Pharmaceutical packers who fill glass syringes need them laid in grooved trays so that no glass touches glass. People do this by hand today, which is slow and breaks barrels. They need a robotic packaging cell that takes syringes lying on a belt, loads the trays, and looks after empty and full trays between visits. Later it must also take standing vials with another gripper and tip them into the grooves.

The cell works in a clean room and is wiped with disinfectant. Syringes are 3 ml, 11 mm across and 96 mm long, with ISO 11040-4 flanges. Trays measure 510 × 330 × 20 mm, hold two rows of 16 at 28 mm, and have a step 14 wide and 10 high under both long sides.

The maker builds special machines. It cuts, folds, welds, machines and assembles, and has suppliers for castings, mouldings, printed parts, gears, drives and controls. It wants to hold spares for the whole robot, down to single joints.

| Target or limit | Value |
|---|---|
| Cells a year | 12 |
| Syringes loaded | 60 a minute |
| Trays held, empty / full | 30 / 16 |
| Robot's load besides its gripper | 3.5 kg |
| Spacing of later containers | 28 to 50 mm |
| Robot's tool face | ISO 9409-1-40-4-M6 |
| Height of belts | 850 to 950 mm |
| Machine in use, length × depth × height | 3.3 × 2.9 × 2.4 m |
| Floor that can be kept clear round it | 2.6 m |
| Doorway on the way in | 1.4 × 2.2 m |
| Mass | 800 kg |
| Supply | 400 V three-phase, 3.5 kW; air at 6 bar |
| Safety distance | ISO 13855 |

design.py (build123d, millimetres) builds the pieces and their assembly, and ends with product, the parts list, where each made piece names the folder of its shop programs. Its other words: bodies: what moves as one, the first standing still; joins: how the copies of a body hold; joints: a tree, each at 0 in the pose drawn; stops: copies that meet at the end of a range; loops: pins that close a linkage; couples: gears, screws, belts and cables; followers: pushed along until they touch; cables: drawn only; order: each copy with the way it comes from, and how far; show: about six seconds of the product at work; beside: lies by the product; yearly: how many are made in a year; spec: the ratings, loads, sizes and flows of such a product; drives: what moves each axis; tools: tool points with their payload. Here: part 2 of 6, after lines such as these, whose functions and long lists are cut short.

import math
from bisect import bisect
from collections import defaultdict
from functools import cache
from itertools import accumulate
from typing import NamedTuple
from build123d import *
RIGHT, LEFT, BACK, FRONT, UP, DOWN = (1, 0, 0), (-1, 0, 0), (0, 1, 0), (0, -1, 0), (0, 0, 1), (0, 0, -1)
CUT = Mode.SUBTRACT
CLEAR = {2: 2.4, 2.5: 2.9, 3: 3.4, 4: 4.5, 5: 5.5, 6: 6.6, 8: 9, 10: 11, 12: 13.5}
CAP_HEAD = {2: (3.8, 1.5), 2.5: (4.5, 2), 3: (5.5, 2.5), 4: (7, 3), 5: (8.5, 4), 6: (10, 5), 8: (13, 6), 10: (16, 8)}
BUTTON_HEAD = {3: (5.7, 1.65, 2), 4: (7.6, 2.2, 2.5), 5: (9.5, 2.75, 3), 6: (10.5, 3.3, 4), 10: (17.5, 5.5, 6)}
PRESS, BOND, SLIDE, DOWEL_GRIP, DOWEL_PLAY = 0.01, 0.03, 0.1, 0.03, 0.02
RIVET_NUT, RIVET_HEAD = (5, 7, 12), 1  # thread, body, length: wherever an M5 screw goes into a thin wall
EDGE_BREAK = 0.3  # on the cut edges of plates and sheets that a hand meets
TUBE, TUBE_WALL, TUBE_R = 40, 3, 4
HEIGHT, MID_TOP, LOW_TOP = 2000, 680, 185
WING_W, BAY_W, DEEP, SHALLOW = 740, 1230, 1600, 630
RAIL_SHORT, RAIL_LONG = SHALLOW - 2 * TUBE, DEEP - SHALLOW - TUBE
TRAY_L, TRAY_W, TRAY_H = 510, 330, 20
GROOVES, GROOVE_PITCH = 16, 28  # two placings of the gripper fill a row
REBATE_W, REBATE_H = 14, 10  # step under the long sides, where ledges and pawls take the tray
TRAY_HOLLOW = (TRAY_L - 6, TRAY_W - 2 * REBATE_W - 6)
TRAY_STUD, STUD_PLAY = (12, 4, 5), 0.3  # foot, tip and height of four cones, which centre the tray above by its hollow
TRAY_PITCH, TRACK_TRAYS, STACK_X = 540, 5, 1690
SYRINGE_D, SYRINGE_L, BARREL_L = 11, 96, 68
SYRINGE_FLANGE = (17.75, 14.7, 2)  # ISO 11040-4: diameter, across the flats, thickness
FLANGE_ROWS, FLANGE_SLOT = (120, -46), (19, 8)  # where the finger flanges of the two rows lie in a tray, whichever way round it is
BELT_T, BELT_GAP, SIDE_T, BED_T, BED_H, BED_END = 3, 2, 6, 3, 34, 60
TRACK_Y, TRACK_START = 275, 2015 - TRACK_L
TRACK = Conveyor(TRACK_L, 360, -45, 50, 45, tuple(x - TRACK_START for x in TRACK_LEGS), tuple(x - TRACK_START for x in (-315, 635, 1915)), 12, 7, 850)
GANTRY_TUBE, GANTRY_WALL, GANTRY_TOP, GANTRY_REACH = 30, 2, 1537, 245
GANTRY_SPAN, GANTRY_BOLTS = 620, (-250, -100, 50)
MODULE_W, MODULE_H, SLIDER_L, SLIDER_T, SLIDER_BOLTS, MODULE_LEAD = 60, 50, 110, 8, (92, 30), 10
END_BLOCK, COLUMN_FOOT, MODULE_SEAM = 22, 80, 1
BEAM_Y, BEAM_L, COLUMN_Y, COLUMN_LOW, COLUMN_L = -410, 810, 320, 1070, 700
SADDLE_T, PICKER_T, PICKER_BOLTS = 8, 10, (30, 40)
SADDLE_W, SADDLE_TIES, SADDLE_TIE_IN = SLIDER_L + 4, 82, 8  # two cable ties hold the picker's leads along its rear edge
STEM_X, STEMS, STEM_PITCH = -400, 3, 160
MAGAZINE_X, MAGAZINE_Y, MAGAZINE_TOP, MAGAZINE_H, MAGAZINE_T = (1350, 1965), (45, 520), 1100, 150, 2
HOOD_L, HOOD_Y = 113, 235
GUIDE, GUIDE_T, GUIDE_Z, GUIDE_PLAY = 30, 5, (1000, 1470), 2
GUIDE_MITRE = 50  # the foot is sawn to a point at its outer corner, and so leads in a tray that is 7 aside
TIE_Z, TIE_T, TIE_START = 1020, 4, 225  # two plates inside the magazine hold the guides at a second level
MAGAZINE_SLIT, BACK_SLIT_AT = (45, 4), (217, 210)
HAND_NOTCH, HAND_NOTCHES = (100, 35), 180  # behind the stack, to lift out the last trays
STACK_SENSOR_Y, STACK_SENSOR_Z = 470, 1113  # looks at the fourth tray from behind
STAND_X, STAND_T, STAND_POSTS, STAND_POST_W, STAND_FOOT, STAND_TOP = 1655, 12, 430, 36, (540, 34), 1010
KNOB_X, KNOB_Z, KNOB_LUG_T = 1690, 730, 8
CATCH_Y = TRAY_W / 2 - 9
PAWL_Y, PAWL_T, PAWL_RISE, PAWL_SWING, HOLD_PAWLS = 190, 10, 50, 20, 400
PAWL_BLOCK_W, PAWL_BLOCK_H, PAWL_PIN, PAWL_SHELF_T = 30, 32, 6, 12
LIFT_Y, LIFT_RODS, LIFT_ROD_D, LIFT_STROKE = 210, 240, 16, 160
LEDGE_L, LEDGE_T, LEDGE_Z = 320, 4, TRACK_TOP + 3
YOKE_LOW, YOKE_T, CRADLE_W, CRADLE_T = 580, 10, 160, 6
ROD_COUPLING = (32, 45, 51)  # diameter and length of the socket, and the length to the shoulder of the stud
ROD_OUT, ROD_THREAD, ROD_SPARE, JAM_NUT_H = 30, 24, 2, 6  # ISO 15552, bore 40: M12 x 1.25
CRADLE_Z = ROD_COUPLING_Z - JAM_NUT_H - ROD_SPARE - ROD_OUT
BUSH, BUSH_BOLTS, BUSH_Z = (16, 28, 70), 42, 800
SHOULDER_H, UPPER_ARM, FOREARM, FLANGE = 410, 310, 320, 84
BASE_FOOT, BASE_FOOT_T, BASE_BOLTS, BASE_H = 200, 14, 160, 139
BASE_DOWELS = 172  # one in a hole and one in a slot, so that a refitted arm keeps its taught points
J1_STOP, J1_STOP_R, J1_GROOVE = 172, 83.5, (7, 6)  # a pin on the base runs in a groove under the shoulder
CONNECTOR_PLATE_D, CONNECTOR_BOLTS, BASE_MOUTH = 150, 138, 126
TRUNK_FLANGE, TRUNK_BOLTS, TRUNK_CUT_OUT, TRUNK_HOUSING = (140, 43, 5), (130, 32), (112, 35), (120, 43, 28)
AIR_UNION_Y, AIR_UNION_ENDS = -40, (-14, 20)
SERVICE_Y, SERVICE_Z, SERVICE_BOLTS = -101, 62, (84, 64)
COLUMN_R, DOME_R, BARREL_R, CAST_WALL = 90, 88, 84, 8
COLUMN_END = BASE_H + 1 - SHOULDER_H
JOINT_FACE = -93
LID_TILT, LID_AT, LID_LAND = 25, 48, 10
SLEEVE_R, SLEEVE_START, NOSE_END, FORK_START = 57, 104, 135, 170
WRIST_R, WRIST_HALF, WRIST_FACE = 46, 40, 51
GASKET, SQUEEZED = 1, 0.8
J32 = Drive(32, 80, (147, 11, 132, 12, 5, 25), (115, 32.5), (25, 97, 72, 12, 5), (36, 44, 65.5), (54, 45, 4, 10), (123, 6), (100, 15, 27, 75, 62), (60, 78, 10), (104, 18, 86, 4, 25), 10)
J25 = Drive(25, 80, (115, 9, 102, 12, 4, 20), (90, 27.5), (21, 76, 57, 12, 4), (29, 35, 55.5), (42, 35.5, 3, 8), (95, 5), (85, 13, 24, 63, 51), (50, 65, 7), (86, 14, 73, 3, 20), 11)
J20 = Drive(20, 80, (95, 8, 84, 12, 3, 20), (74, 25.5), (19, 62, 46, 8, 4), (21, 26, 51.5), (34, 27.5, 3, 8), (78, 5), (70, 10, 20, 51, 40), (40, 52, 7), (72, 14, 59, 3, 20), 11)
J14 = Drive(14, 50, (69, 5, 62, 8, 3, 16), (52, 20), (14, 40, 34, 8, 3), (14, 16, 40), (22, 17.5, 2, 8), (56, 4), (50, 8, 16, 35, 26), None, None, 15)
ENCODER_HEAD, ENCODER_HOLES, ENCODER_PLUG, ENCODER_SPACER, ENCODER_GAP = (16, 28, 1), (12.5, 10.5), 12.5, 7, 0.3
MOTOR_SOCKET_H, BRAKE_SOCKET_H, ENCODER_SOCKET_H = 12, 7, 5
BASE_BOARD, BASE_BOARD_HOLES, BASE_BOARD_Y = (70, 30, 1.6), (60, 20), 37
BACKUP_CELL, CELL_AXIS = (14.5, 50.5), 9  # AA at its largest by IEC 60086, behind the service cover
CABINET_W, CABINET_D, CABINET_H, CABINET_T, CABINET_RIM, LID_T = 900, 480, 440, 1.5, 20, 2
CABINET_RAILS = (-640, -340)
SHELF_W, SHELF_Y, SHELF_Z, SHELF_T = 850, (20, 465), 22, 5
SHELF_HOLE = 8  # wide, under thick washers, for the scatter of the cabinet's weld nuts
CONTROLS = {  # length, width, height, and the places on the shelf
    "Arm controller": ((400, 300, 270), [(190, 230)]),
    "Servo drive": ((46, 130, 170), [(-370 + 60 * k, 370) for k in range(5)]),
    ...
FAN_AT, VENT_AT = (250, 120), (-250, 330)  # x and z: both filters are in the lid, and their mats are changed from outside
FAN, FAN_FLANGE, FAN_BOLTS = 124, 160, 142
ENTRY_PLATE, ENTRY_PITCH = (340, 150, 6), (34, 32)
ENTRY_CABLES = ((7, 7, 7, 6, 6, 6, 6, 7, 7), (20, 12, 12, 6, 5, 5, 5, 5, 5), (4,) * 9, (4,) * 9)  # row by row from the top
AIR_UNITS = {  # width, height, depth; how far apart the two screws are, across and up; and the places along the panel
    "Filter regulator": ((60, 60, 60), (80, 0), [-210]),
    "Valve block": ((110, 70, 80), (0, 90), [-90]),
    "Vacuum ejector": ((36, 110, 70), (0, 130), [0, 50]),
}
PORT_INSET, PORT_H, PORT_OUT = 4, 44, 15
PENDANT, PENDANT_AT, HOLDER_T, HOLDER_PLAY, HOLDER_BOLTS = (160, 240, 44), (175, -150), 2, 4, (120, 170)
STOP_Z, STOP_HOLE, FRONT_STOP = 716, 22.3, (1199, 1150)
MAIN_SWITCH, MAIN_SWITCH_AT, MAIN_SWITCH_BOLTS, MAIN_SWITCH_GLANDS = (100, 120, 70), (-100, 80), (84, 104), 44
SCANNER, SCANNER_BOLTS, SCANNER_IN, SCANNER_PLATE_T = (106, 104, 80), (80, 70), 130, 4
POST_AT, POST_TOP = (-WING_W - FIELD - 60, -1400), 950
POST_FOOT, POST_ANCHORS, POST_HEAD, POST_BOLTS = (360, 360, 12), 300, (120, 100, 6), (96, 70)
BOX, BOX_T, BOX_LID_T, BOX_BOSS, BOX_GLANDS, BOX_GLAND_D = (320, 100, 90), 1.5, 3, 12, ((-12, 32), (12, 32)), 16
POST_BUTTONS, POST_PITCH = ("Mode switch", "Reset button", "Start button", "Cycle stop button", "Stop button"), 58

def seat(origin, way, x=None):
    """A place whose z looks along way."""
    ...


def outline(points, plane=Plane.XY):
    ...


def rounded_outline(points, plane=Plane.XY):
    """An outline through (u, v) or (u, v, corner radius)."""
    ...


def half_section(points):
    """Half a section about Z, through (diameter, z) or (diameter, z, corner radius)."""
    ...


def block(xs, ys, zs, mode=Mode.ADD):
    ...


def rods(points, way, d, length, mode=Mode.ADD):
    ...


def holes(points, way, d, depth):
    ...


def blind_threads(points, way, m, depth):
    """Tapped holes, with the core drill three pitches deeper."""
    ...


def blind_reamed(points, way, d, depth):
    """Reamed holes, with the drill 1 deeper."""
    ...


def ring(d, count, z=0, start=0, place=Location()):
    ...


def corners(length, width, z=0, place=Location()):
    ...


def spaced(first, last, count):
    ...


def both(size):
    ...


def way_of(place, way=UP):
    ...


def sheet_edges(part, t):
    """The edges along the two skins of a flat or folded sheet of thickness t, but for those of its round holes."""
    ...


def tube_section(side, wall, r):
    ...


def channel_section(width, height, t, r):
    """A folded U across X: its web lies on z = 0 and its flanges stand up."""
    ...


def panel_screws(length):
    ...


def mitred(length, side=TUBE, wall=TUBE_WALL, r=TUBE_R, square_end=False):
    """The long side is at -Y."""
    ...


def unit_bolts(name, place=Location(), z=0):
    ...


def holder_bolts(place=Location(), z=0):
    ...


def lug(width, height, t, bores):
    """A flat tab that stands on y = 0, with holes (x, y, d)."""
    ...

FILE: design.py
def make_tray():
    grooves = [(k - (GROOVES - 1) / 2) * GROOVE_PITCH for k in range(GROOVES)]
    with BuildPart() as tray:
        block(both(TRAY_L), both(TRAY_W), (REBATE_H, TRAY_H))
        block(both(TRAY_L), both(TRAY_W - 2 * REBATE_W), (0, REBATE_H))
        block(*map(both, TRAY_HOLLOW), (0, 11), CUT)
        with Locations(*corners(*(size - TRAY_STUD[0] - 2 * STUD_PLAY for size in TRAY_HOLLOW), TRAY_H)):
            Cone(TRAY_STUD[0] / 2, TRAY_STUD[1] / 2, TRAY_STUD[2], align=(Align.CENTER, Align.CENTER, Align.MIN))
        for y in (152, -14):
            extrude([outline([(x - 8, TRAY_H), (x, TRAY_H - 7), (x + 8, TRAY_H)], Plane.XZ.offset(-y)) for x in grooves], 138, dir=FRONT, mode=CUT)
        with Locations(*[(x, side * y, TRAY_H / 2) for x in grooves for y in FLANGE_ROWS for side in (-1, 1)]):
            Box(*FLANGE_SLOT, TRAY_H, mode=CUT)
        for x in both(TRAY_L):
            for y in (-105, -20, 85):
                block((x - 4, x + 4), (y - 4, y + 4), (4, 10), CUT)  # vents
    return tray.part


def make_syringe():
    with BuildPart() as syringe:
        d, half = SYRINGE_D, SYRINGE_L / 2
        revolve(half_section([(0, -half), (7, -half), (7, half - BARREL_L - 4), (d, half - BARREL_L), (d, half), (0, half)]), Axis.Z)
        with BuildSketch(Plane.XY.offset(half)):
            Circle(SYRINGE_FLANGE[0] / 2)
            Rectangle(2 * d, SYRINGE_FLANGE[1], mode=Mode.INTERSECT)
        extrude(amount=-SYRINGE_FLANGE[2])
    return syringe.part


# Destacker


def make_gantry_arm():
    return mitred(GANTRY_REACH, GANTRY_TUBE, GANTRY_WALL, 3, square_end=True)


def make_gantry_bearer():
    with BuildPart() as tube:
        add(mitred(GANTRY_SPAN, GANTRY_TUBE, GANTRY_WALL, 3))
        holes([(-y, -GANTRY_TUBE / 2, 0) for y in GANTRY_BOLTS], BACK, CLEAR[6], GANTRY_WALL)
        holes([(-y, GANTRY_TUBE / 2, 0) for y in GANTRY_BOLTS], FRONT, 11, GANTRY_WALL)  # the heads pass, and clamp one wall only
    return tube.part


def module_case(length, foot=END_BLOCK):
    """A ball screw module along X: its back lies on z = 0 and its slider runs on top. Seams part the profile from its end blocks."""
    with BuildPart() as case:
        block((0, length), both(MODULE_W), (0, MODULE_H))
        chamfer(case.edges().filter_by(Axis.X), 3)
        with BuildSketch(*(Plane((x, 0, MODULE_H / 2), x_dir=BACK, z_dir=RIGHT) for x in (foot, length - END_BLOCK))):
            Rectangle(MODULE_W, MODULE_H)
            Rectangle(MODULE_W - 2 * MODULE_SEAM, MODULE_H - 2 * MODULE_SEAM, mode=CUT)
        extrude(amount=MODULE_SEAM, both=True, mode=CUT)
        block((24, length - 24), both(MODULE_W - 16), (12, MODULE_H - 5), CUT)
        block((24, length - 24), both(14.2), (12, MODULE_H), CUT)
        holes([(8, 0, 28)], RIGHT, 12.06, length - 16)
    return case.part


BEAM_THREADS = [(SHALLOW / 2 + y - BEAM_Y, -12, 0) for y in GANTRY_BOLTS]
COLUMN_THREADS = corners(*reversed(PICKER_BOLTS), place=seat((0, 0, MODULE_H / 2), RIGHT))
SLIDER_THREADS = corners(*SLIDER_BOLTS, MODULE_H + SLIDER_T)


def make_beam_module():
    with BuildPart() as module:
        add(module_case(BEAM_L))
        block((BEAM_L, BEAM_L + 24), both(46), (5, 49))  # coupling housing
        block((BEAM_L + 24, BEAM_L + 95), both(40), (8, 48))  # servo motor
        holes(BEAM_THREADS, UP, 6, 11)
    return module.part


def make_column_module():
    with BuildPart() as module:
        add(module_case(COLUMN_L, COLUMN_FOOT))
        block((COLUMN_L, COLUMN_L + 10), both(MODULE_W - 8), (4, MODULE_H - 4))  # end cap
        block((COLUMN_L - 20, COLUMN_L + 6), (-60, 0), (10, MODULE_H - 10))  # belt housing
        with BuildSketch(Plane.YZ.offset(COLUMN_L)):
            with Locations((-74, MODULE_H / 2)):
                RectangleRounded(54, MODULE_H, 8)
        extrude(amount=26)  # cover of the motor's pulley
        block((COLUMN_L - 130, COLUMN_L), (-92, -50), (4, 46))  # servo motor with brake
        holes(COLUMN_THREADS, RIGHT, 6, 14)
    return module.part


def module_screw(length):
    with BuildPart() as screw:
        revolve(half_section([(0, 8.1), (12, 8.1), (12, 24.1), (16, 24.1), (16, length - 24.1), (12, length - 24.1), (12, length - 8.1), (0, length - 8.1)]), Axis.Z)
    return screw.part


def make_beam_screw():
    return module_screw(BEAM_L)


def make_column_screw():
    return module_screw(COLUMN_L)


def make_beam_slider():
    with BuildPart() as slider:
        block(both(SLIDER_L), both(MODULE_W - 10), (MODULE_H + 0.1, MODULE_H + SLIDER_T))
        block(both(60), both(14), (MODULE_H - 6, MODULE_H + 1))
        block(both(60), both(MODULE_W - 16.2), (12.1, MODULE_H - 5.1))
        holes([(-30, 0, 28)], RIGHT, 16.1, 60)
        holes(SLIDER_THREADS, DOWN, 5, SLIDER_T - 0.1)
    return slider.part


def make_column_slider():
    return make_beam_slider()


def make_saddle():
    with BuildPart() as plate:
        with BuildSketch():
            RectangleRounded(SADDLE_W, SADDLE_W, 12)
        extrude(amount=SADDLE_T)
        holes(corners(*SLIDER_BOLTS) + corners(*reversed(SLIDER_BOLTS)), UP, CLEAR[5], SADDLE_T)
        holes([(SADDLE_W / 2 - SADDLE_TIE_IN, y, 0) for y in both(SADDLE_TIES)], UP, CLEAR[5], SADDLE_T)
    return plate.part


COLUMN_X = -TUBE - GANTRY_REACH - 1.5 * MODULE_H - 2 * SLIDER_T - SADDLE_T
STEM_PLACES = [(STEM_X + (k - (STEMS - 1) / 2) * STEM_PITCH - COLUMN_X, TRACK_Y - COLUMN_Y) for k in range(STEMS)]


def make_picker_plate():
    with BuildPart() as plate:
        with BuildSketch():
            with Locations((STEM_X - COLUMN_X, -5)):
                RectangleRounded(2 * STEM_PITCH + 50, 130, 12)
        extrude(amount=PICKER_T)
        holes(corners(*PICKER_BOLTS), UP, CLEAR[6], PICKER_T)
        holes([(*p, 0) for p in STEM_PLACES], UP, CLEAR[10], PICKER_T)
    return plate.part


def make_suction_stem():
    """A sprung stem with its push-in fitting and bellows cup; z = 0 is the underside of the plate."""
    with BuildPart() as stem:
        shape = [(4, 32), (8, 32), (8, 22), (10, 22), (10, 0), (18, 0), (18, -6), (8, -6), (8, -104), (13, -104), (13, -110), (19, -114), (13, -118), (20, -124), (17, -124), (4, -112)]
        revolve(half_section(shape), Axis.Z)
    return stem.part


# Stacker

MAGAZINE_L, MAGAZINE_W = MAGAZINE_X[1] - MAGAZINE_X[0], MAGAZINE_Y[1] - MAGAZINE_Y[0]
MAGAZINE_MIDDLE = Vector(sum(MAGAZINE_X) / 2, sum(MAGAZINE_Y) / 2, MAGAZINE_TOP)
WINDOW = (TRAY_L + 2 * (GUIDE_PLAY + GUIDE_T), TRAY_W + 2 * (GUIDE_PLAY + GUIDE_T))


def make_magazine():
    """Folded with its top on z = 0, and fitted upside down."""
    window = Pos(STACK_X - MAGAZINE_MIDDLE.X, MAGAZINE_MIDDLE.Y - TRACK_Y)
    with BuildPart() as box:
        extrude(channel_section(MAGAZINE_W, MAGAZINE_H, MAGAZINE_T, MAGAZINE_T), MAGAZINE_L / 2, both=True)
        with BuildSketch(Plane(window)):
            Rectangle(*WINDOW)
            with Locations(*[(x, -WINDOW[1] / 2) for x in both(HAND_NOTCHES)]):
                RectangleRounded(HAND_NOTCH[0], 2 * HAND_NOTCH[1], 12)
            with Locations(*[(-WINDOW[0] / 2, y) for y in both(WINDOW[1] - MAGAZINE_SLIT[1])]):
                SlotOverall(2 * MAGAZINE_SLIT[0], MAGAZINE_SLIT[1])
            with Locations((BACK_SLIT_AT[0], -BACK_SLIT_AT[1])):
                SlotOverall(*MAGAZINE_SLIT)
        extrude(amount=MAGAZINE_T, mode=CUT)
        chamfer(sheet_edges(box.part, MAGAZINE_T), EDGE_BREAK)
    return box.part


def make_sensor_lug():
    return lug(30, STACK_SENSOR_Z - MAGAZINE_TOP + 14, 3, [(0, STACK_SENSOR_Z - MAGAZINE_TOP, 12)])


def end_wall(width):
    w, h = width / 2 - MAGAZINE_T, MAGAZINE_H - MAGAZINE_T
    with BuildPart() as wall:
        extrude(rounded_outline([(-w, 0), (w, 0), (w, h, MAGAZINE_T), (-w, h, MAGAZINE_T)]), MAGAZINE_T, dir=UP)
    return wall.part


def make_magazine_end():
    return end_wall(MAGAZINE_W)


def make_hood():
    with BuildPart() as box:
        extrude(channel_section(MAGAZINE_Y[1] - HOOD_Y, MAGAZINE_H, MAGAZINE_T, MAGAZINE_T), HOOD_L / 2, both=True)
        chamfer(sheet_edges(box.part, MAGAZINE_T), EDGE_BREAK)
    return box.part


def make_stack_guide():
    with BuildPart() as angle:
        extrude(outline([(0, 0), (GUIDE, 0), (GUIDE, GUIDE_T), (GUIDE_T, GUIDE_T), (GUIDE_T, GUIDE), (0, GUIDE)]), GUIDE_Z[1] - GUIDE_Z[0], dir=UP)
        slope = math.tan(math.radians(GUIDE_MITRE))
        split(bisect_by=Plane((0, 0, 0), z_dir=(-slope, -slope, 1)))
    return angle.part


def guide_tie(side):
    """About the middle of the stack. It spans both skirts and an end wall, and the two guides of that end stand in its corners."""
    start, guide, wall = side * TIE_START, side * WINDOW[0] / 2, MAGAZINE_X[side > 0] - side * MAGAZINE_T - STACK_X
    front, back = MAGAZINE_Y[0] + MAGAZINE_T - TRACK_Y, MAGAZINE_Y[1] - MAGAZINE_T - TRACK_Y
    opening = [(start, WINDOW[1] / 2), (guide, WINDOW[1] / 2), (guide, -WINDOW[1] / 2), (start, -WINDOW[1] / 2)]
    with BuildPart() as tie:
        extrude(outline([(start, front), (wall, front), (wall, back), (start, back), *opening]), TIE_T, dir=UP)
    return tie.part


def make_left_guide_tie():
    return guide_tie(-1)


def make_right_guide_tie():
    return guide_tie(1)


STAND_KNOBS = (KNOB_X - STAND_X, *both(STAND_POSTS))


def make_magazine_stand():
    with BuildPart() as stand:
        with BuildSketch():
            Rectangle(*STAND_FOOT, align=(Align.CENTER, Align.MIN))
            with Locations(*[(x, 0) for x in both(STAND_POSTS)]):
                Rectangle(STAND_POST_W, STAND_TOP - MID_TOP, align=(Align.CENTER, Align.MIN))
            with Locations((STAND_KNOBS[0], KNOB_Z - MID_TOP - 12)):
                RectangleRounded(44, 64, 14)
        extrude(amount=STAND_T)
        holes([(x, KNOB_Z - MID_TOP, 0) for x in STAND_KNOBS], UP, 12, STAND_T)
    return stand.part


def make_star_knob():
    with BuildPart() as knob:
        revolve(half_section([(0, -20), (12, -20), (12, 0), (22, 0), (24, 18), (63, 24), (63, 36, 5), (0, 40)]), Axis.Z)
        holes(ring(74, 7, 10), UP, 22, 32)
    return knob.part


PAWL_SEAT = 12


def make_pawl():
    """It turns about Z, leans to +X by its weight, and stands on its toe. A rising tray pushes it 10 degrees aside; the heel stops it at 20."""
    tip, shank = PAWL_Y - CATCH_Y, PAWL_Y - TRAY_W / 2 - GUIDE_PLAY - 2
    heel = Vector(-9, -PAWL_SEAT).rotate(Axis.Z, -PAWL_SWING)
    hook = [(shank, PAWL_RISE - 10, 3), (tip, PAWL_RISE - 2), (tip, PAWL_RISE), (12, PAWL_RISE, 3)]
    edge = [(heel.X, heel.Y), (-4, -9), (6, -9), (9, -PAWL_SEAT), (shank, -PAWL_SEAT), *hook, (6, 12, 8), (-8, 6, 4)]
    with BuildPart() as pawl:
        extrude(rounded_outline(edge), PAWL_T, dir=UP)
        holes([(0, 0, 0)], UP, PAWL_PIN + 0.1, PAWL_T)
    return pawl.part


def make_pawl_block():
    """The pin lies on the X axis, and the pawl points to +Y."""
    with BuildPart() as fork:
        block(both(PAWL_BLOCK_W), (-15, 18), (-PAWL_BLOCK_H, 10))
        block(both(PAWL_T + 1), (-15, 18), (-PAWL_SEAT, 10), CUT)
        holes([(-PAWL_BLOCK_W / 2, 0, 0)], RIGHT, PAWL_PIN - DOWEL_GRIP, PAWL_BLOCK_W)
        holes([(0, 0, -PAWL_SEAT)], DOWN, 6, PAWL_BLOCK_H - PAWL_SEAT)
    return fork.part


def pawl_shelf(wall):
    reach = abs(wall - TRACK_Y) - MAGAZINE_T - PAWL_Y
    return lug(36, reach + 16, PAWL_SHELF_T, [(0, reach, CLEAR[6])])


def make_pawl_shelf():
    return pawl_shelf(MAGAZINE_Y[0])


def make_back_pawl_shelf():
    return pawl_shelf(MAGAZINE_Y[1])


def make_lift_ledge():
    """Lies on two rods, and reaches along +Y under a tray's rim. Both ends lead the tray in."""
    x, edge = LEDGE_L / 2, LIFT_Y - CATCH_Y
    with BuildPart() as ledge:
        extrude(rounded_outline([(-x, -12, 6), (x, -12, 6), (x, edge - 7, 3), (x - 25, edge), (25 - x, edge), (-x, edge - 7, 3)]), LEDGE_T, dir=UP)
        holes([(x, 0, 0) for x in both(LIFT_RODS)], UP, CLEAR[6], LEDGE_T)
    return ledge.part


LIFT_ROD_L = LEDGE_Z - YOKE_LOW - YOKE_T


def make_lift_rod():
    with BuildPart() as bar:
        rods([(0, 0, 0)], UP, LIFT_ROD_D, LIFT_ROD_L)
        blind_threads([(0, 0, 0)], UP, 6, 14)
        blind_threads([(0, 0, LIFT_ROD_L)], DOWN, 6, 14)
    return bar.part


BUSH_BACK = LIFT_Y - TRACK.inside - SIDE_T


def make_bush_block():
    with BuildPart() as housing:
        block(both(BUSH_BOLTS + 14), (-18, BUSH_BACK), (0, BUSH[2]))
        holes([(0, 0, 0)], UP, BUSH[1], BUSH[2])
        holes([(x, -18, BUSH[2] / 2) for x in both(BUSH_BOLTS)], BACK, CLEAR[6], 18 + BUSH_BACK)
        holes([(x, -18, BUSH[2] / 2) for x in both(BUSH_BOLTS)], BACK, 11, BUSH_BACK - 6)
    return housing.part


def make_guide_bush():
    return sleeve(BUSH[0] + SLIDE, BUSH[1] - SLIDE, BUSH[2])


def make_yoke():
    x, y = LIFT_RODS / 2 + 14, LIFT_Y + 14
    edge = [(-x, -y, 10), (x, -y, 10), (x, 36 - y, 10), (36, 50 - y, 20), (36, y - 50, 20), (x, y - 36, 10)]
    with BuildPart() as plate:
        extrude(rounded_outline(edge + [(-u, -v, r) for u, v, r in edge]), YOKE_T, dir=UP)
        holes(corners(LIFT_RODS, 2 * LIFT_Y), UP, CLEAR[6], YOKE_T)
        holes([(0, 0, 0)], UP, CLEAR[12], YOKE_T)
    return plate.part


def make_cradle():
    """Takes an ISO 15552 cylinder of 40 bore by its front cap."""
    at = Pos(0, STAND_X - STACK_X, 0)
    with BuildPart() as strap:
        extrude(channel_section(STAND_POSTS - TUBE, MID_TOP - 10 - CRADLE_Z, CRADLE_T, 9), CRADLE_W / 2, both=True)
        holes([at.position], UP, 36, CRADLE_T)
        holes(corners(38, 38, place=at), UP, CLEAR[6], CRADLE_T)
    return strap.part


CYLINDER_L = LIFT_STROKE + 105
END_SWITCHES = [Vector(-29, 12, z) for z in (-52, -52 - LIFT_STROKE)]


def make_air_cylinder():
    with BuildPart() as barrel:
        for low, high, side in ((-CYLINDER_L, 33 - CYLINDER_L, 54), (33 - CYLINDER_L, -33, 50), (-33, 0, 54)):
            with BuildSketch(Plane.XY.offset(low)):
                RectangleRounded(side, side, 6)
            extrude(amount=high - low)
        rods([(0, 0, 0)], UP, 35, 21)
        for at in END_SWITCHES:
            block((at.X, -25), (at.Y - 3, at.Y + 3), (at.Z - 14, at.Z + 14))
        holes([(0, 0, -40)], DOWN, 40, LIFT_STROKE + 25)
        holes([(0, 0, 21)], DOWN, 16.06, 62)
        holes(corners(38, 38), DOWN, 6, 16)
    return barrel.part


def make_piston_rod():
    """Drawn in; z = 0 is the face of the cylinder's front cap."""
    low = -65 - LIFT_STROKE
    with BuildPart() as piston:
        revolve(half_section([(0, low), (39.9, low), (39.9, low + 25), (16, low + 25), (16, ROD_OUT), (12, ROD_OUT), (12, ROD_OUT + ROD_THREAD), (0, ROD_OUT + ROD_THREAD)]), Axis.Z)
    return piston.part


def make_coupling_socket():
    """The stud's head floats in its chamber; the ball seat is left out."""
    d, length, _ = ROD_COUPLING
    with BuildPart() as socket:
        add(make_nut(12, 19, 15))
        chamber = [(17, length), (17, length - 4), (26, length - 4), (26, length - 18), (0, length - 18)]
        revolve(half_section([(0, ROD_THREAD - 4), (12, ROD_THREAD - 4), (12, 15), (d, 15), (d, length), *chamber]), Axis.Z)
    return socket.part


def make_coupling_stud():
    """In the frame of its socket."""
    _, length, shoulder = ROD_COUPLING
    with BuildPart() as stud:
        revolve(half_section([(0, length - 18), (22, length - 18), (22, length - 4.1), (12, length - 4.1), (12, shoulder + ROD_THREAD), (0, shoulder + ROD_THREAD)]), Axis.Z)
        with BuildSketch(Plane.XY.offset(shoulder)):
            RegularPolygon(19 / 2, 6, major_radius=False)
        extrude(amount=-4)
    return stud.part


# Controls


def ear_holes(name, place=Location(), z=0):
    (_, width, _), _ = CONTROLS[name]
    return [(place * Pos(0, y, z)).position for y in both(width + 16)]


def device(name):
    (length, width, height), _ = CONTROLS[name]
    with BuildPart() as case:
        block(both(length), both(width), (0, height - 12))
        block(both(length - 8), both(width - 20), (height - 12, height))  # terminals
        block(both(min(length, 60)), both(width + 32), (0, 3))
        holes(ear_holes(name), UP, CLEAR[5], 3)
    return case.part


def make_arm_controller():
    return device("Arm controller")


def make_servo_drive():
    return device("Servo drive")


def make_earth_bar():
    return device("Earth bar")


def make_drive_breaker():
    return device("Drive breaker")


def make_supply_breaker():
    return device("Supply breaker")


def make_fuse_module():
    return device("Fuse module")


def make_contactor():
    return device("Contactor")


def make_power_supply():
    return device("Power supply")


def make_safety_relay():
    return device("Safety relay")


def make_logic_controller():
    return device("Logic controller")


def air_unit(name):
    """Its back lies on z = 0, and its ports and sockets stand out of it, to -Z."""
    (width, height, deep), (across, up), _ = AIR_UNITS[name]
    with BuildPart() as case:
        block(both(width), both(height), (0, deep))
        block(both(max(width, across + 18)), both(max(height, up + 18)), (0, 3))
        block(both(width - 2 * PORT_INSET), both(PORT_H), (-PORT_OUT, 0))
        holes(unit_bolts(name), UP, CLEAR[5], 3)
    return case.part


def make_filter_regulator():
    (_, height, deep), *_ = AIR_UNITS["Filter regulator"]
    with BuildPart() as unit:
        add(air_unit("Filter regulator"))
        rods([(0, -height / 2, deep / 2)], FRONT, 44, 85)  # bowl
        rods([(0, -height / 2 - 85, deep / 2)], FRONT, 12, 15)  # drain
        rods([(0, height / 2, deep / 2)], BACK, 36, 40)  # knob
        rods([(0, 0, deep)], UP, 42, 14)  # gauge
    return unit.part


def make_valve_block():
    (width, _, deep), *_ = AIR_UNITS["Valve block"]
    with BuildPart() as unit:
        add(air_unit("Valve block"))
        for y, d, high in ((12, 28, 18), (-20, 10, 12)):  # the lift's two regulators with their gauges, and its throttles
            rods([(x, y, deep) for x in both(width / 2)], UP, d, high)
    return unit.part


def make_vacuum_ejector():
    (_, height, deep), *_ = AIR_UNITS["Vacuum ejector"]
    with BuildPart() as unit:
        add(air_unit("Vacuum ejector"))
        for y, d, high in ((height / 3, 26, 8), (0, 8, 8), (-height / 3, 20, 24)):  # vacuum switch, blow-off throttle, filter
            rods([(0, y, deep)], UP, d, high)
    return unit.part


PENDANT_SEAT = Pos(0, HOLDER_T, HOLDER_T + HOLDER_PLAY)


def make_pendant_holder():
    """Its back lies on z = 0, and its floor on y = 0."""
    width, deep = (size + 2 * (HOLDER_PLAY + HOLDER_T) for size in (PENDANT[0], PENDANT[2]))
    with BuildPart() as holder:
        block(both(width), (0, PENDANT[1] / 3), (0, deep))
        block(both(width - 2 * HOLDER_T), (HOLDER_T, PENDANT[1]), (HOLDER_T, deep - HOLDER_T), CUT)
        block(both(width), (0, HOLDER_BOLTS[1] + 15), (0, HOLDER_T))
        holes(holder_bolts(), UP, CLEAR[5], HOLDER_T)
    return holder.part


def make_teach_pendant():
    width, height, deep = PENDANT
    with BuildPart() as pendant:
        with BuildSketch():
            RectangleRounded(width, height, 16, align=(Align.CENTER, Align.MIN))
        extrude(amount=deep)
        block(both(width - 30), (height - 150, height - 60), (deep - 1, deep), CUT)  # screen
        rods([(50, height - 30, deep)], UP, 32, 20)  # emergency stop
        block((-width / 2 - 5, -width / 2), (height - 130, height - 60), (12, deep - 12))  # enabling switch
    return pendant.part


def make_pendant_socket():
    """With the pendant's plug in it; z = 0 is the front of the operator's plate."""
    with BuildPart() as socket:
        revolve(half_section([(0, -20), (22, -20), (22, 0), (30, 0), (30, 4), (26, 4), (26, 40), (14, 50), (0, 50)]), Axis.Z)
    return socket.part


def make_post_foot():
    length, width, t = POST_FOOT
    with BuildPart() as plate:
        with BuildSketch():
            RectangleRounded(length, width, 30)
        extrude(amount=t)
        holes(corners(POST_ANCHORS, POST_ANCHORS), UP, CLEAR[12], t)
    return plate.part


def make_control_post():
    with BuildPart() as tube:
        extrude(tube_section(TUBE, TUBE_WALL, TUBE_R), POST_TOP - POST_HEAD[2] - POST_FOOT[2], dir=UP)
    return tube.part


def make_post_head():
    length, width, t = POST_HEAD
    with BuildPart() as plate:
        with BuildSketch():
            RectangleRounded(length, width, 8)
        extrude(amount=t)
        holes(corners(*POST_BOLTS), UP, CLEAR[5], t)
        holes([(*p, 0) for p in BOX_GLANDS], UP, BOX_GLAND_D + 2, t)
    return plate.part


BOX_LID_BOLTS = (BOX[0] - BOX_BOSS - BOX_T, BOX[1] - BOX_BOSS - BOX_T)
POST_BUTTON_XS = spaced(*both((len(POST_BUTTONS) - 1) * POST_PITCH), len(POST_BUTTONS))
GLAND_OUT, GLAND_IN = 22, 6


def make_button_box():
    length, width, high = BOX
    with BuildPart() as case:
        block(both(length), both(width), (0, high))
        block(both(length - 2 * BOX_T), both(width - 2 * BOX_T), (BOX_T, high), CUT)
        rods(corners(*BOX_LID_BOLTS, high), DOWN, BOX_BOSS, 12)
        holes(corners(*BOX_LID_BOLTS, high), DOWN, 4, 12)
        rods(corners(*POST_BOLTS), UP, 10, 12)
        holes(corners(*POST_BOLTS), UP, 5, 12)
        rods([(*p, GLAND_IN) for p in BOX_GLANDS], DOWN, BOX_GLAND_D, GLAND_IN + GLAND_OUT)
    return case.part


def make_button_box_lid():
    """Its face lies on z = 0."""
    with BuildPart() as lid:
        block(both(BOX[0]), both(BOX[1]), (-BOX_LID_T, 0))
        holes([(x, 0, 0) for x in POST_BUTTON_XS], DOWN, STOP_HOLE, BOX_LID_T)
        holes(corners(*BOX_LID_BOLTS), DOWN, CLEAR[4], BOX_LID_T)
    return lid.part


SHELF_BOLTS = [(x, y) for x in both(SHELF_W - 40) for y in (SHELF_Y[0] + 25, SHELF_Y[1] - 25)]
CABINET_FRONT = 2 * LID_T - WING_W
FLOOR_BOLTS = [(x, rail - CABINET_FRONT) for x in panel_screws(RAIL_LONG) for rail in CABINET_RAILS]
COVER_BOLTS = [Vector(x, 0, z) for x in spaced(*both(CABINET_W - CABINET_RIM), 3) for z in spaced(CABINET_RIM / 2, CABINET_H - CABINET_RIM / 2, 2 + bool(x))]
FAN_SEAT = seat((FAN_AT[0], -LID_T, FAN_AT[1]), FRONT)

FAN_NUTS = corners(FAN_BOLTS, FAN_BOLTS, 0, FAN_SEAT)
ENTRY_SEAT = seat((-CABINET_W / 2, CABINET_D / 2, CABINET_H - 20 - ENTRY_PLATE[1] / 2), LEFT, FRONT)
ENTRY_BOLTS = (ENTRY_PLATE[0] - 16, ENTRY_PLATE[1] - 16)
ENTRIES = [(d, Vector((k - (len(sizes) - 1) / 2) * ENTRY_PITCH[0], (1.5 - row) * ENTRY_PITCH[1])) for row, sizes in enumerate(ENTRY_CABLES) for k, d in enumerate(sizes)]
CABINET_EARTH = Vector(-60, CABINET_D - 12, 130)
# Weld nuts: where their holes begin, the way in, and the thread
CABINET_NUTS = [
    ([(*p, SHELF_Z) for p in SHELF_BOLTS], DOWN, 6),
    (COVER_BOLTS, BACK, 5),
    (corners(*ENTRY_BOLTS, 0, ENTRY_SEAT), RIGHT, 5),
]


def make_cabinet():
    t = CABINET_T
    with BuildPart() as case:
        block(both(CABINET_W), (0, CABINET_D), (0, CABINET_H))
        block(both(CABINET_W - 2 * t), (t, CABINET_D - t), (t, CABINET_H - t), CUT)
        block(both(CABINET_W - 2 * CABINET_RIM), (0, t), (CABINET_RIM, CABINET_H - CABINET_RIM), CUT)
        with BuildSketch(Plane(ENTRY_SEAT)):
            Rectangle(ENTRY_BOLTS[0] - 14, ENTRY_BOLTS[1] - 12)
        extrude(amount=-t, mode=CUT)
        rods([(*p, t) for p in SHELF_BOLTS], UP, 16, SHELF_Z - t)
        for points, way, m in CABINET_NUTS:
            rods(points, way, 2 * m, 12)
            holes(points, way, m, 12)
        rods([CABINET_EARTH], BACK, 6, 12)
        holes([(*p, 0) for p in FLOOR_BOLTS], UP, CLEAR[5], t)
    return case.part


def louvres(z, depth):
    for y in spaced(*both(FAN - 24), 11):
        block(both(FAN - 20), (y - 2.5, y + 2.5), (z, z + depth), CUT)


def make_cabinet_lid():
    """In the cabinet's frame. Its gasket and the mat behind its louvres are left out."""
    with BuildPart() as grille:
        block(both(FAN_FLANGE), both(FAN_FLANGE), (0, LID_T + 4))
        louvres(0, LID_T + 4)
    with BuildPart() as lid:
        block(both(CABINET_W), (-LID_T, 0), (0, CABINET_H))
        holes([(VENT_AT[0], 0, VENT_AT[1])], FRONT, FAN, LID_T)
        add(grille.part.moved(seat((VENT_AT[0], -LID_T, VENT_AT[1]), FRONT)))
        holes(COVER_BOLTS, FRONT, CLEAR[5], LID_T)
        with BuildSketch(Plane(FAN_SEAT)):
            Rectangle(FAN, FAN)
        extrude(amount=-LID_T, mode=CUT)
        rods(FAN_NUTS, BACK, 10, 12)
        holes(FAN_NUTS, BACK, 5, 12)
    return lid.part


def make_filter_fan():
    with BuildPart() as fan:
        block(both(FAN_FLANGE), both(FAN_FLANGE), (0, 6))
        block(both(FAN - 2), both(FAN - 2), (-55, 0))
        holes([(0, 0, 0)], DOWN, FAN - 8, 55)
        louvres(0, 6)
        holes(corners(FAN_BOLTS, FAN_BOLTS), UP, CLEAR[5], 6)
    return fan.part


def make_entry_plate():
    length, width, t = ENTRY_PLATE
    with BuildPart() as plate:
        with BuildSketch():
            RectangleRounded(length, width, 8)
        extrude(amount=t)
        holes(corners(*ENTRY_BOLTS), UP, CLEAR[5], t)
        for d, at in ENTRIES:
            holes([at], UP, d + 0.5, t)
    return plate.part


def make_control_shelf():
    with BuildPart() as shelf:
        block(both(SHELF_W), SHELF_Y, (0, SHELF_T))
        fillet(shelf.edges().filter_by(Axis.Z), 8)
        holes([(*p, 0) for p in SHELF_BOLTS], UP, SHELF_HOLE, SHELF_T)
        holes([p for name, (_, places) in CONTROLS.items() for at in places for p in ear_holes(name, Pos(*at))], UP, 5, SHELF_T)
    return shelf.part


def make_main_switch():
    """Its back lies on z = 0, and its glands reach through the operator's plate."""
    width, high, deep = MAIN_SWITCH
    with BuildPart() as switch:
        with BuildSketch():
            RectangleRounded(width, high, 6)
        extrude(amount=deep)
        rods([(0, 0, deep)], UP, 62, 10)
        block(both(14), both(62), (deep + 10, deep + 30))
        holes([(-7, 22, deep + 20)], RIGHT, 8, 14)  # for a padlock
        rods([(x, 0, 0) for x in both(MAIN_SWITCH_GLANDS)], DOWN, 22, 25)
        holes(corners(*MAIN_SWITCH_BOLTS), UP, 5, 11)
    return switch.part


def make_scanner():
    """It hangs from z = 0."""
    width, length, high = SCANNER
    with BuildPart() as scanner:
        with BuildSketch():
            RectangleRounded(width, length, 12)
        extrude(amount=-36)
        revolve(half_section([(0, -36), (76, -36), (96, 8 - high), (96, -high, 3), (0, -high)]), Axis.Z)
        rods([(0, 0, 0)], UP, 15, 14)
        holes(corners(*SCANNER_BOLTS), DOWN, 5, 10)
    return scanner.part


def make_earth_stud():
    with BuildPart() as stud:
        revolve(half_section([(0, 0), (13, 0), (13, 2), (6, 2), (6, 12), (0, 12)]), Axis.Z)
    return stud.part


def make_ring_terminal():
    with BuildPart() as tag:
        add(sleeve(6.4, 12, 1))
        block(both(6), (-14, -5), (0, 1))
        rods([(0, -12, 2.5)], FRONT, 6, 10)
    return tag.part


def make_push_button():
    with BuildPart() as button:
        revolve(half_section([(0, -20), (22, -20), (22, 0), (29.5, 0), (29.5, 11), (24, 11), (24, 12), (0, 12)]), Axis.Z)
    return button.part


def make_brake_selector():
    with BuildPart() as knob:
        add(make_push_button())
        block(both(6), both(24), (12, 26))
    return knob.part


def make_mode_switch():
    with BuildPart() as lock:
        add(make_push_button())
        block(both(2), both(8), (12, 18))
        rods([(-1, 0, 27)], RIGHT, 22, 2)  # the key
    return lock.part


def make_stop_button():
    """z = 0 is the front of its bracket."""
    with BuildPart() as button:
        revolve(half_section([(0, -20), (22, -20), (22, 0), (29.5, 0), (29.5, 11), (20, 11), (20, 20), (40, 20), (40, 35, 6), (0, 39)]), Axis.Z)
    return button.part


def make_stop_contacts():
    with BuildPart() as contacts:
        rods([(0, 0, -3)], DOWN, 29, 17)
        block(both(30), both(38), (-47, -20))
        holes([(0, 0, -3)], DOWN, 22, 17)
    return contacts.part


# Standard parts


def sleeve(bore, outer, length):
    with BuildPart() as bush:
        revolve(half_section([(bore, 0), (outer, 0), (outer, length), (bore, length)]), Axis.Z)
    return bush.part


def chamfered_ring(bore, outer, width):
    with BuildPart() as race:
        add(sleeve(bore, outer, width))
        chamfer(race.edges().filter_by(GeomType.CIRCLE), 0.3)
    return race.part


def outer_ring(bearing):
    bore, outer, width = bearing
    return chamfered_ring(bore + 0.32 * (outer - bore) + 0.1, outer, width)


def inner_ring(bearing):
    bore, outer, width = bearing
    return chamfered_ring(bore, bore + 0.32 * (outer - bore), width)


def make_cap_screw(m, length):
    """ISO 4762"""
    head, key = CAP_HEAD[m]
    with BuildPart() as screw:
        revolve(half_section([(0, -length), (m, -length), (m, 0), (head, 0), (head, 0.9 * m), (head - 0.2 * m, m), (0, m)]), Axis.Z)
        with BuildSketch(Plane.XY.offset(m)):
            RegularPolygon(key / 2, 6, major_radius=False)
        extrude(amount=-0.55 * m, mode=CUT)
    return screw.part


def make_button_screw(m, length):
    """ISO 7380"""
    head, high, key = BUTTON_HEAD[m]
    with BuildPart() as screw:
        revolve(half_section([(0, -length), (m, -length), (m, 0), (head, 0), (head, 0.15 * high), (0.8 * head, 0.6 * high), (1.25 * key, high), (0, high)]), Axis.Z)
        with BuildSketch(Plane.XY.offset(high)):
            RegularPolygon(key / 2, 6, major_radius=False)
        extrude(amount=-0.7 * high, mode=CUT)
    return screw.part


def make_nut(m, across, high):
    with BuildPart() as nut:
        with BuildSketch():
            RegularPolygon(across / 2, 6, major_radius=False)
            Circle(m / 2, mode=CUT)
        extrude(amount=high)
    return nut.part


def make_lock_nut():
    """ISO 10511 M4"""
    with BuildPart() as nut:
        add(make_nut(4, 7, 3.2))
        revolve(half_section([(4, 3.2), (6.6, 3.2), (5.6, 5), (4, 5)]), Axis.Z)
    return nut.part


def make_rivet_nut():
    m, body, length = RIVET_NUT
    with BuildPart() as nut:
        revolve(half_section([(m, RIVET_HEAD), (2 * m, RIVET_HEAD), (2 * m, 0), (body, 0), (body, 0.5 - length), (body - 1, -length), (m, -length)]), Axis.Z)
    return nut.part


def make_dowel(d, length):
    with BuildPart() as pin:
        revolve(half_section([(0, 0), (d - 0.6, 0), (d, 0.5), (d, length - 0.5), (d - 0.6, length), (0, length)]), Axis.Z)
    return pin.part


# Joint cartridges


def flange_holes(d, z=0, place=Location()):
    return ring(d.flange[2], d.flange[3], z, 180 / d.flange[3], place)


def output_holes(d, z=0, place=Location()):
    """Those of J6 lie midway between the holes of the tool flange."""
    return ring(d.output[2], d.output[3], d.output[0] + z, 22.5 * (d == J14), place)


def input_holes(d, z=0):
    return ring(d.hub[1], 6, d.input_end + z)


def brake_holes(d, z):
    return ring(d.brake[2], 4, z, 45)


def reader_holes(d, z):
    return [Vector(d.reader_x + ENCODER_HOLES[0], y, z) for y in both(2 * ENCODER_HOLES[1])]


def make_reducer(d):
    (od, thick, *_), (case, depth), high = d.flange, d.case, d.output[0] - 4
    with BuildPart() as housing:
        inside = [(d.output[1] + 0.2, high), (d.output[1] + 0.2, 2), (d.shaft[1] + 0.2, 2), (d.shaft[1] + 0.2, -depth)]
        outside = [(case - 1.6, -depth), (case - 0.02, 0.8 - depth), (case - 0.02, 0), (od, 0), (od, thick), (case, thick), (case, high)]
        revolve(half_section(inside + outside), Axis.Z)
        holes(flange_holes(d), UP, d.flange[4] + 0.5, thick)
    return housing.part


def make_reducer_output(d):
    high, outer, _, _, m = d.output
    with BuildPart() as disc:
        revolve(half_section([(d.shaft[1] + 0.2, 2.1), (outer, 2.1), (outer, high - 0.5), (outer - 1, high), (d.shaft[1] + 0.2, high)]), Axis.Z)
        holes(output_holes(d), DOWN, m, 1.5 * m + 1)
    return disc.part


def make_wave_generator(d):
    (bore, shaft, _), end, step = d.shaft, d.input_end, -d.case[1] - 0.1
    with BuildPart() as quill:
        revolve(half_section([(bore, end), (d.hub[0], end), (d.hub[0], step), (shaft, step), (shaft, d.output[0] + 1), (bore, d.output[0] + 1)]), Axis.Z)
        holes(input_holes(d), UP, d.hub[2], step - end)
    return quill.part


def motor_can(d):
    (outer, lip), case, motor = d.can, d.case[0], d.motor[0] + 0.05
    step, floor = -d.case[1] - 1, d.floor + (0 if d.brake else 2.5)
    with BuildPart() as can:
        outside = [(outer - 2, d.can_end), (outer - SLIDE, d.can_end + 1), (outer - SLIDE, -lip), (d.flange[0] - 1, -lip), (d.flange[0], 0.5 - lip), (d.flange[0], 0)]
        inside = [(case + 1, 0), (case, -0.5), (case, step), (motor + 1, step), (motor, step - 0.5), (motor, d.stack_end), (d.motor[0] - 3, d.stack_end), (d.motor[0] - 3, floor)]
        if d.bearing:
            race, width = d.bearing[1] + BOND, d.bearing[2]
            inside += [(race + 0.6, d.floor), (race, d.floor - 0.3), (race, d.floor - width), (race - 4, d.floor - width), (race - 4, d.can_end)]
        else:
            inside += [(d.motor[4] + 2, floor), (d.motor[4] + 2, d.can_end)]
        revolve(half_section(outside + inside), Axis.Z)
        holes(flange_holes(d), DOWN, CLEAR[d.flange[4]], lip)
        holes([(-d.lead_r, 0, floor)], DOWN, d.lead_hole, floor - d.can_end)  # motor leads
        if d.brake:
            holes(brake_holes(d, d.floor), DOWN, d.brake[3], d.floor - d.can_end)
        else:
            blind_threads(reader_holes(d, d.can_end), UP, 2, 4.6)
    return can.part


def rotor_shaft(d):
    hub, pcd, m, _ = d.hub
    top, rotor, hollow = d.input_end + 3, d.motor[4] - BOND, pcd + CAP_HEAD[m][0] + 0.5
    with BuildPart() as shaft:
        steps = [(d.motor[4] + 4, top), (d.motor[4] + 4, d.stack_top), (rotor, d.stack_top)]
        if d.bearing:
            journal = d.bearing[0] - BOND
            steps += [(rotor, d.floor), (journal, d.floor)] * (journal < rotor) + [(journal, d.can_end), (d.ring_seat + 1, d.can_end), (d.ring_seat + 1, d.back - 1)]
        else:
            steps += [(rotor, d.back - 1)]
        steps += [(d.ring_seat, d.back - 1), (d.ring_seat, d.shaft_end + 0.3), (d.ring_seat - 0.6, d.shaft_end)]
        inside = [(hollow, d.shaft_end), (hollow, d.stack_top), (d.shaft[0], d.stack_top), (d.shaft[0], d.input_end), (hub + 0.02, d.input_end), (hub + 0.02, top - 0.3), (hub + 0.62, top)]
        revolve(half_section(steps + inside), Axis.Z)
        holes(input_holes(d), DOWN, m + 0.2, 4)
    return shaft.part


def cable_tube(d):
    """Pressed into the link that the output carries; it keeps the cables off the spinning shaft."""
    outer, collar, top = d.shaft[0] - 1.5, d.shaft[1] + 2.09, d.output[0] + (d.wall if d.brake else 7)
    bore, end, flange = outer - (3 if d.brake else 2.5), d.shaft_end - 2, [(collar + 4, top + 1.5), (collar + 4, top)]
    with BuildPart() as tube:
        steps = [(collar, top), (collar, d.output[0] + 2.5), (collar - 1, d.output[0] + 2), (outer, d.output[0] + 2), (outer, end), (bore, end)]
        revolve(half_section([(bore, top + 0.5), (bore + 2, top + 1.5), *flange, *steps]), Axis.Z)
    return tube.part


def make_stator(d):
    outer, stack, length, bore, _ = d.motor
    top, low, over = d.stack_top, d.stack_end, (length - stack) / 2
    with BuildPart() as stator:
        coil = [(outer - 5, low), (outer - 5, low - over, 1.5), (bore + 1, low - over, 1.5), (bore + 1, low), (bore, low), (bore, top), (bore + 1, top), (bore + 1, top + over, 1.5), (outer - 5, top + over, 1.5), (outer - 5, top)]
        revolve(half_section([(outer, top), (outer, low, 0.5), *coil]), Axis.Z)
    return stator.part


def make_rotor(d):
    return chamfered_ring(d.motor[4], d.motor[3] - 1.2, d.motor[1])


def make_brake(d):
    outer, length, pcd, m, _ = d.brake
    hub, top = d.ring_seat + 7.2, d.can_end
    with BuildPart() as coil:
        revolve(half_section([(outer, top), (outer, d.back), (hub, d.back), (hub, top - 7.1), (pcd - 6, top - 7.1), (pcd - 6, top - 2.9), (hub, top - 2.9), (hub, top)]), Axis.Z)
        holes(brake_holes(d, top), DOWN, CLEAR[m], length)
        holes([(-d.lead_r, 0, top)], DOWN, d.lead_hole, length)
        block(both(7), (d.lead_r - 2.5, d.lead_r + 2.5), (d.back - BRAKE_SOCKET_H, d.back))  # the coil's socket
        holes(reader_holes(d, d.back), UP, 2, 5.5)
    return coil.part


def make_brake_disc(d):
    bore, top = d.ring_seat + 1 + BOND, d.can_end
    with BuildPart() as disc:
        lining = [(bore + 6, top - 7), (d.brake[2] - 7, top - 7), (d.brake[2] - 7, top - 3), (bore + 6, top - 3)]
        revolve(half_section([(bore, top), (bore, top - 10), (bore + 6, top - 10), *lining, (bore + 6, top)]), Axis.Z)
    return disc.part


def make_encoder_ring(d):
    return chamfered_ring(d.ring_seat + BOND, d.ring_seat + 10, 4)


def make_lip_seal(d):
    """Drawn free: its lip is 0.6 under the flange that it runs on, and its rim 0.2 over its seat."""
    inner, outer, width = d.flange[0] - 0.6, d.seal_d + 0.2, d.can[1] - 1.5
    with BuildPart() as seal:
        revolve(half_section([(inner, 0), (outer, 0), (outer, width), (inner + 2, width), (inner, width / 2)]), Axis.Z)
    return seal.part


def make_motor_can_32():
    return motor_can(J32)


def make_motor_can_25():
    return motor_can(J25)


def make_motor_can_20():
    return motor_can(J20)


def make_motor_can_14():
    return motor_can(J14)


def make_rotor_shaft_32():
    return rotor_shaft(J32)


def make_rotor_shaft_25():
    return rotor_shaft(J25)


def make_rotor_shaft_20():
    return rotor_shaft(J20)


def make_rotor_shaft_14():
    return rotor_shaft(J14)


def make_cable_tube_32():
    return cable_tube(J32)


def make_cable_tube_25():
    return cable_tube(J25)


def make_cable_tube_20():
    return cable_tube(J20)


def make_cable_tube_14():
    return cable_tube(J14)


def make_joint_socket():
    with BuildPart() as socket:
        block(both(8), both(18), (0, MOTOR_SOCKET_H))
        chamfer(socket.edges().filter_by(Axis.Z).group_by(Axis.Y)[-1], 2)  # its key
        rods([(0, 0, 0)], DOWN, 5.3, 3)
    return socket.part


def make_encoder_head():
    """Its reader looks up at the code ring, and its socket down, clear of the cartridge."""
    length, width, t = ENCODER_HEAD
    with BuildPart() as head:
        block((0, length), both(width), (0, t))
        fillet(head.edges().filter_by(Axis.Z), 3)
        block((4, 9), both(6), (t, t + ENCODER_SPACER - 5 - ENCODER_GAP))
        block((ENCODER_PLUG - 2.5, ENCODER_PLUG + 2.5), both(9), (-ENCODER_SOCKET_H, 0))
        holes([(ENCODER_HOLES[0], y, 0) for y in both(2 * ENCODER_HOLES[1])], UP, 2.2, t)
    return head.part


def make_cell_holder():
    """Its back lies on z = 0, and the cell along X."""
    d, length = BACKUP_CELL
    with BuildPart() as holder:
        block(both(length + 6), both(d + 2.4), (0, CELL_AXIS + 4))
        holes([(-length / 2, 0, CELL_AXIS)], RIGHT, d, length)
        block(both(length), both(d), (CELL_AXIS, CELL_AXIS + 4), CUT)
    return holder.part


def make_backup_cell():
    with BuildPart() as cell:
        rods([(0, 0, -BACKUP_CELL[1] / 2)], UP, *BACKUP_CELL)
    return cell.part


def make_base_board():
    length, width, t = BASE_BOARD
    with BuildPart() as board:
        block(both(length), both(width), (0, t))
        fillet(board.edges().filter_by(Axis.Z), 3)
        holes(corners(*BASE_BOARD_HOLES), UP, 3.2, t)
    return board.part


# Where the cartridges sit. Each link's X runs to the next joint, and its Y along J2, J3 and J5.

J1_SEAT = seat((0, 0, COLUMN_END - J32.can[1]), DOWN, BACK)
J2_SEAT = seat((0, JOINT_FACE - J32.can[1], 0), FRONT, UP)
J3_SEAT = seat((0, JOINT_FACE - J25.can[1], 0), FRONT, RIGHT)
J4_SEAT = seat((NOSE_END + J20.can[1], 0, 0), RIGHT, FRONT)
J6_SEAT = seat((WRIST_FACE + J14.can[1], 0, 0), RIGHT, FRONT)
J1_ON_BASE, J3_ON_ARM = Pos(0, 0, SHOULDER_H) * J1_SEAT, Pos(UPPER_ARM, 0, 0) * J3_SEAT
ALONG_X, ALONG_Y = seat((0, 0, 0), RIGHT), seat((0, 0, 0), BACK)
LID = Plane((0, 0, 0), x_dir=LEFT, z_dir=(0, math.cos(math.radians(LID_TILT)), math.sin(math.radians(LID_TILT))))
SEAT_DEPTH = 20


def spun(points, place=Location()):
    """A solid of revolution about the z of place."""
    return Solid.revolve(half_section(points), 360, Axis.Z).moved(place)


def cut_cartridge_seat(d, place, depth=SEAT_DEPTH):
    """The bore for a motor can, and the threads for its flange."""
    outer, lip = d.can
    add(spun([(0, -lip), (outer + 1, -lip), (outer, -lip - 0.5), (outer, -lip - depth), (0, -lip - depth)], place), mode=CUT)
    blind_threads(flange_holes(d, -lip, place), way_of(place, DOWN), d.flange[4], d.flange[5] - d.flange[1] - lip + 1.5)


def output_socket(d, skirt=0):
    """Half the section of the hollow that takes a reducer's output: seal seat, room for the flange, pilot and cable hole."""
    high, pilot, mouth, room = d.output[0], d.output[1] + 0.03, 1 - d.can[1] - skirt, d.flange[0] + 2
    return [(d.seal_d + 1, mouth), (d.seal_d, mouth + 0.5), (d.seal_d, -0.5), (room, -0.5), (room, high - 2), (pilot + 1, high - 2), (pilot, high - 1.5), (pilot, high), (d.shaft[1] + 2, high)]


def cut_output_socket(d, place):
    points, top = output_socket(d), d.output[0] + d.wall + 4
    add(spun([(0, points[0][1]), *points, (d.shaft[1] + 2, top), (0, top)], place), mode=CUT)
    holes([(place * Pos(0, 0, top - 4)).position], way_of(place), spot_face(d), 4)
    holes(output_holes(d, 0, place), way_of(place), CLEAR[d.output[4]], d.wall)


def spot_face(d):
    return d.output[2] + CAP_HEAD[d.output[4]][0] + 5


def socket_room(d, place, stock=3):
    """What the core leaves of that hollow."""
    high, room, hole = d.output[0], d.flange[0] + 2 - 2 * stock, d.shaft[1] + 2 - 2 * stock
    return spun([(0, -d.can[1] - 30), (room, -d.can[1] - 30), (room, high - 2 - stock, 5), (hole, high - 2 - stock), (hole, high + d.wall + 6), (0, high + d.wall + 6)], place)


# Base

CONNECTOR_RECESS = 3 + SQUEEZED
SERVICE = seat((0, SERVICE_Y, SERVICE_Z), FRONT)
SERVICE_WINDOW, SERVICE_PAD = (60, 44), [(-67, 0), (67, 0), (52, 112, 10), (-52, 112, 10)]


@cache
def base_skin():
    with BuildPart() as skin:
        with BuildSketch():
            RectangleRounded(BASE_FOOT, BASE_FOOT, 20)
        extrude(amount=BASE_FOOT_T, taper=2)
        revolve(half_section([(0, 1), (196, 1), (186, BASE_H - 7, 10), (2 * COLUMN_R + 1, BASE_H), (0, BASE_H)]), Axis.Z)
        extrude(rounded_outline(SERVICE_PAD, Plane.XZ.offset(60)), -60 - SERVICE_Y, dir=FRONT)
    return skin.part


@cache
def base_room():
    deck = BASE_H + 1 - J32.can[1] - J32.output[0] - J32.wall - 2.5
    with BuildPart() as room:
        revolve(half_section([(0, -30), (BASE_MOUTH, -30), (BASE_MOUTH, 14), (179, 14, 6), (172, deck, 10), (0, deck)]), Axis.Z)
        extrude(rounded_outline([(-50, 20, 6), (50, 20, 6), (43, deck - 6, 6), (-43, deck - 6, 6)], Plane.XZ.offset(40)), -SERVICE_Y - 52, dir=FRONT)
        add(socket_room(J32, J1_ON_BASE))
    return room.part


J1_PIN = Vector(0, -J1_STOP_R, BASE_H)


def base_dowel_slot():
    with BuildSketch() as slot:
        with Locations((BASE_DOWELS / 2, 0)):
            SlotCenterToCenter(2, 6 + DOWEL_PLAY)
    return slot.face()


def make_base():
    with BuildPart() as base:
        add(base_skin())
        add(base_room(), mode=CUT)
        cut_output_socket(J32, J1_ON_BASE)
        holes([(0, 0, 0)], UP, CONNECTOR_PLATE_D + 1, CONNECTOR_RECESS)
        blind_threads(ring(CONNECTOR_BOLTS, 4, CONNECTOR_RECESS, 45), UP, 4, 6)
        holes(corners(BASE_BOLTS, BASE_BOLTS), UP, CLEAR[10], BASE_FOOT_T)
        holes(corners(BASE_BOLTS, BASE_BOLTS, BASE_FOOT_T - 2), UP, 18, 2)
        blind_reamed([(-BASE_DOWELS / 2, 0, 0)], UP, 6 + DOWEL_PLAY, 8)
        extrude(base_dowel_slot(), 8, dir=UP, mode=CUT)
        blind_reamed([J1_PIN], DOWN, 6 - DOWEL_GRIP, 10)
        with BuildSketch(Plane(SERVICE)):
            RectangleRounded(*SERVICE_WINDOW, 10)
        extrude(amount=-13, mode=CUT)
        blind_threads(corners(*SERVICE_BOLTS, 0, SERVICE), BACK, 4, 8)
    return base.part


def service_plate(t):
    with BuildPart() as plate:
        extrude(rounded_outline([(-62, -48, 6), (62, -48, 6), (50, 43, 8), (-50, 43, 8)]), t, dir=UP)
        holes(corners(*SERVICE_BOLTS), UP, CLEAR[4], t)
    return plate.part


def make_service_cover():
    return service_plate(4)


def make_service_gasket():
    with BuildPart() as gasket:
        add(service_plate(GASKET))
        with BuildSketch():
            RectangleRounded(SERVICE_BOLTS[0] - 10, SERVICE_BOLTS[1] - 10, 6)
        extrude(amount=GASKET, mode=CUT)
    return gasket.part


def make_connector_gasket():
    with BuildPart() as gasket:
        add(sleeve(BASE_MOUTH, CONNECTOR_PLATE_D, GASKET))
        holes(ring(CONNECTOR_BOLTS, 4, 0, 45), UP, CLEAR[4], GASKET)
    return gasket.part


def make_connector_plate():
    with BuildPart() as plate:
        with BuildSketch():
            Circle(CONNECTOR_PLATE_D / 2)
            RectangleRounded(*TRUNK_CUT_OUT, 3, mode=CUT)
        extrude(amount=3)
        holes(ring(CONNECTOR_BOLTS, 4, 0, 45), UP, CLEAR[4], 3)
        holes([(0, AIR_UNION_Y, 0)], UP, 12.3, 3)
        holes(corners(*TRUNK_BOLTS), UP, 4, 3)
        holes(corners(*BASE_BOARD_HOLES, place=Pos(0, BASE_BOARD_Y, 0)), UP, 3, 3)
    return plate.part


TRUNK_MOUTH, TRUNK_EAR = (TRUNK_HOUSING[0] - 8, TRUNK_HOUSING[1] - 8, 14), (12, 14, 8)


def trunk_locks(z, place=Location()):
    """The two screws that lock the plug."""
    return [(place * Pos(x, 0, z)).position for x in both(TRUNK_HOUSING[0] + TRUNK_EAR[0])]
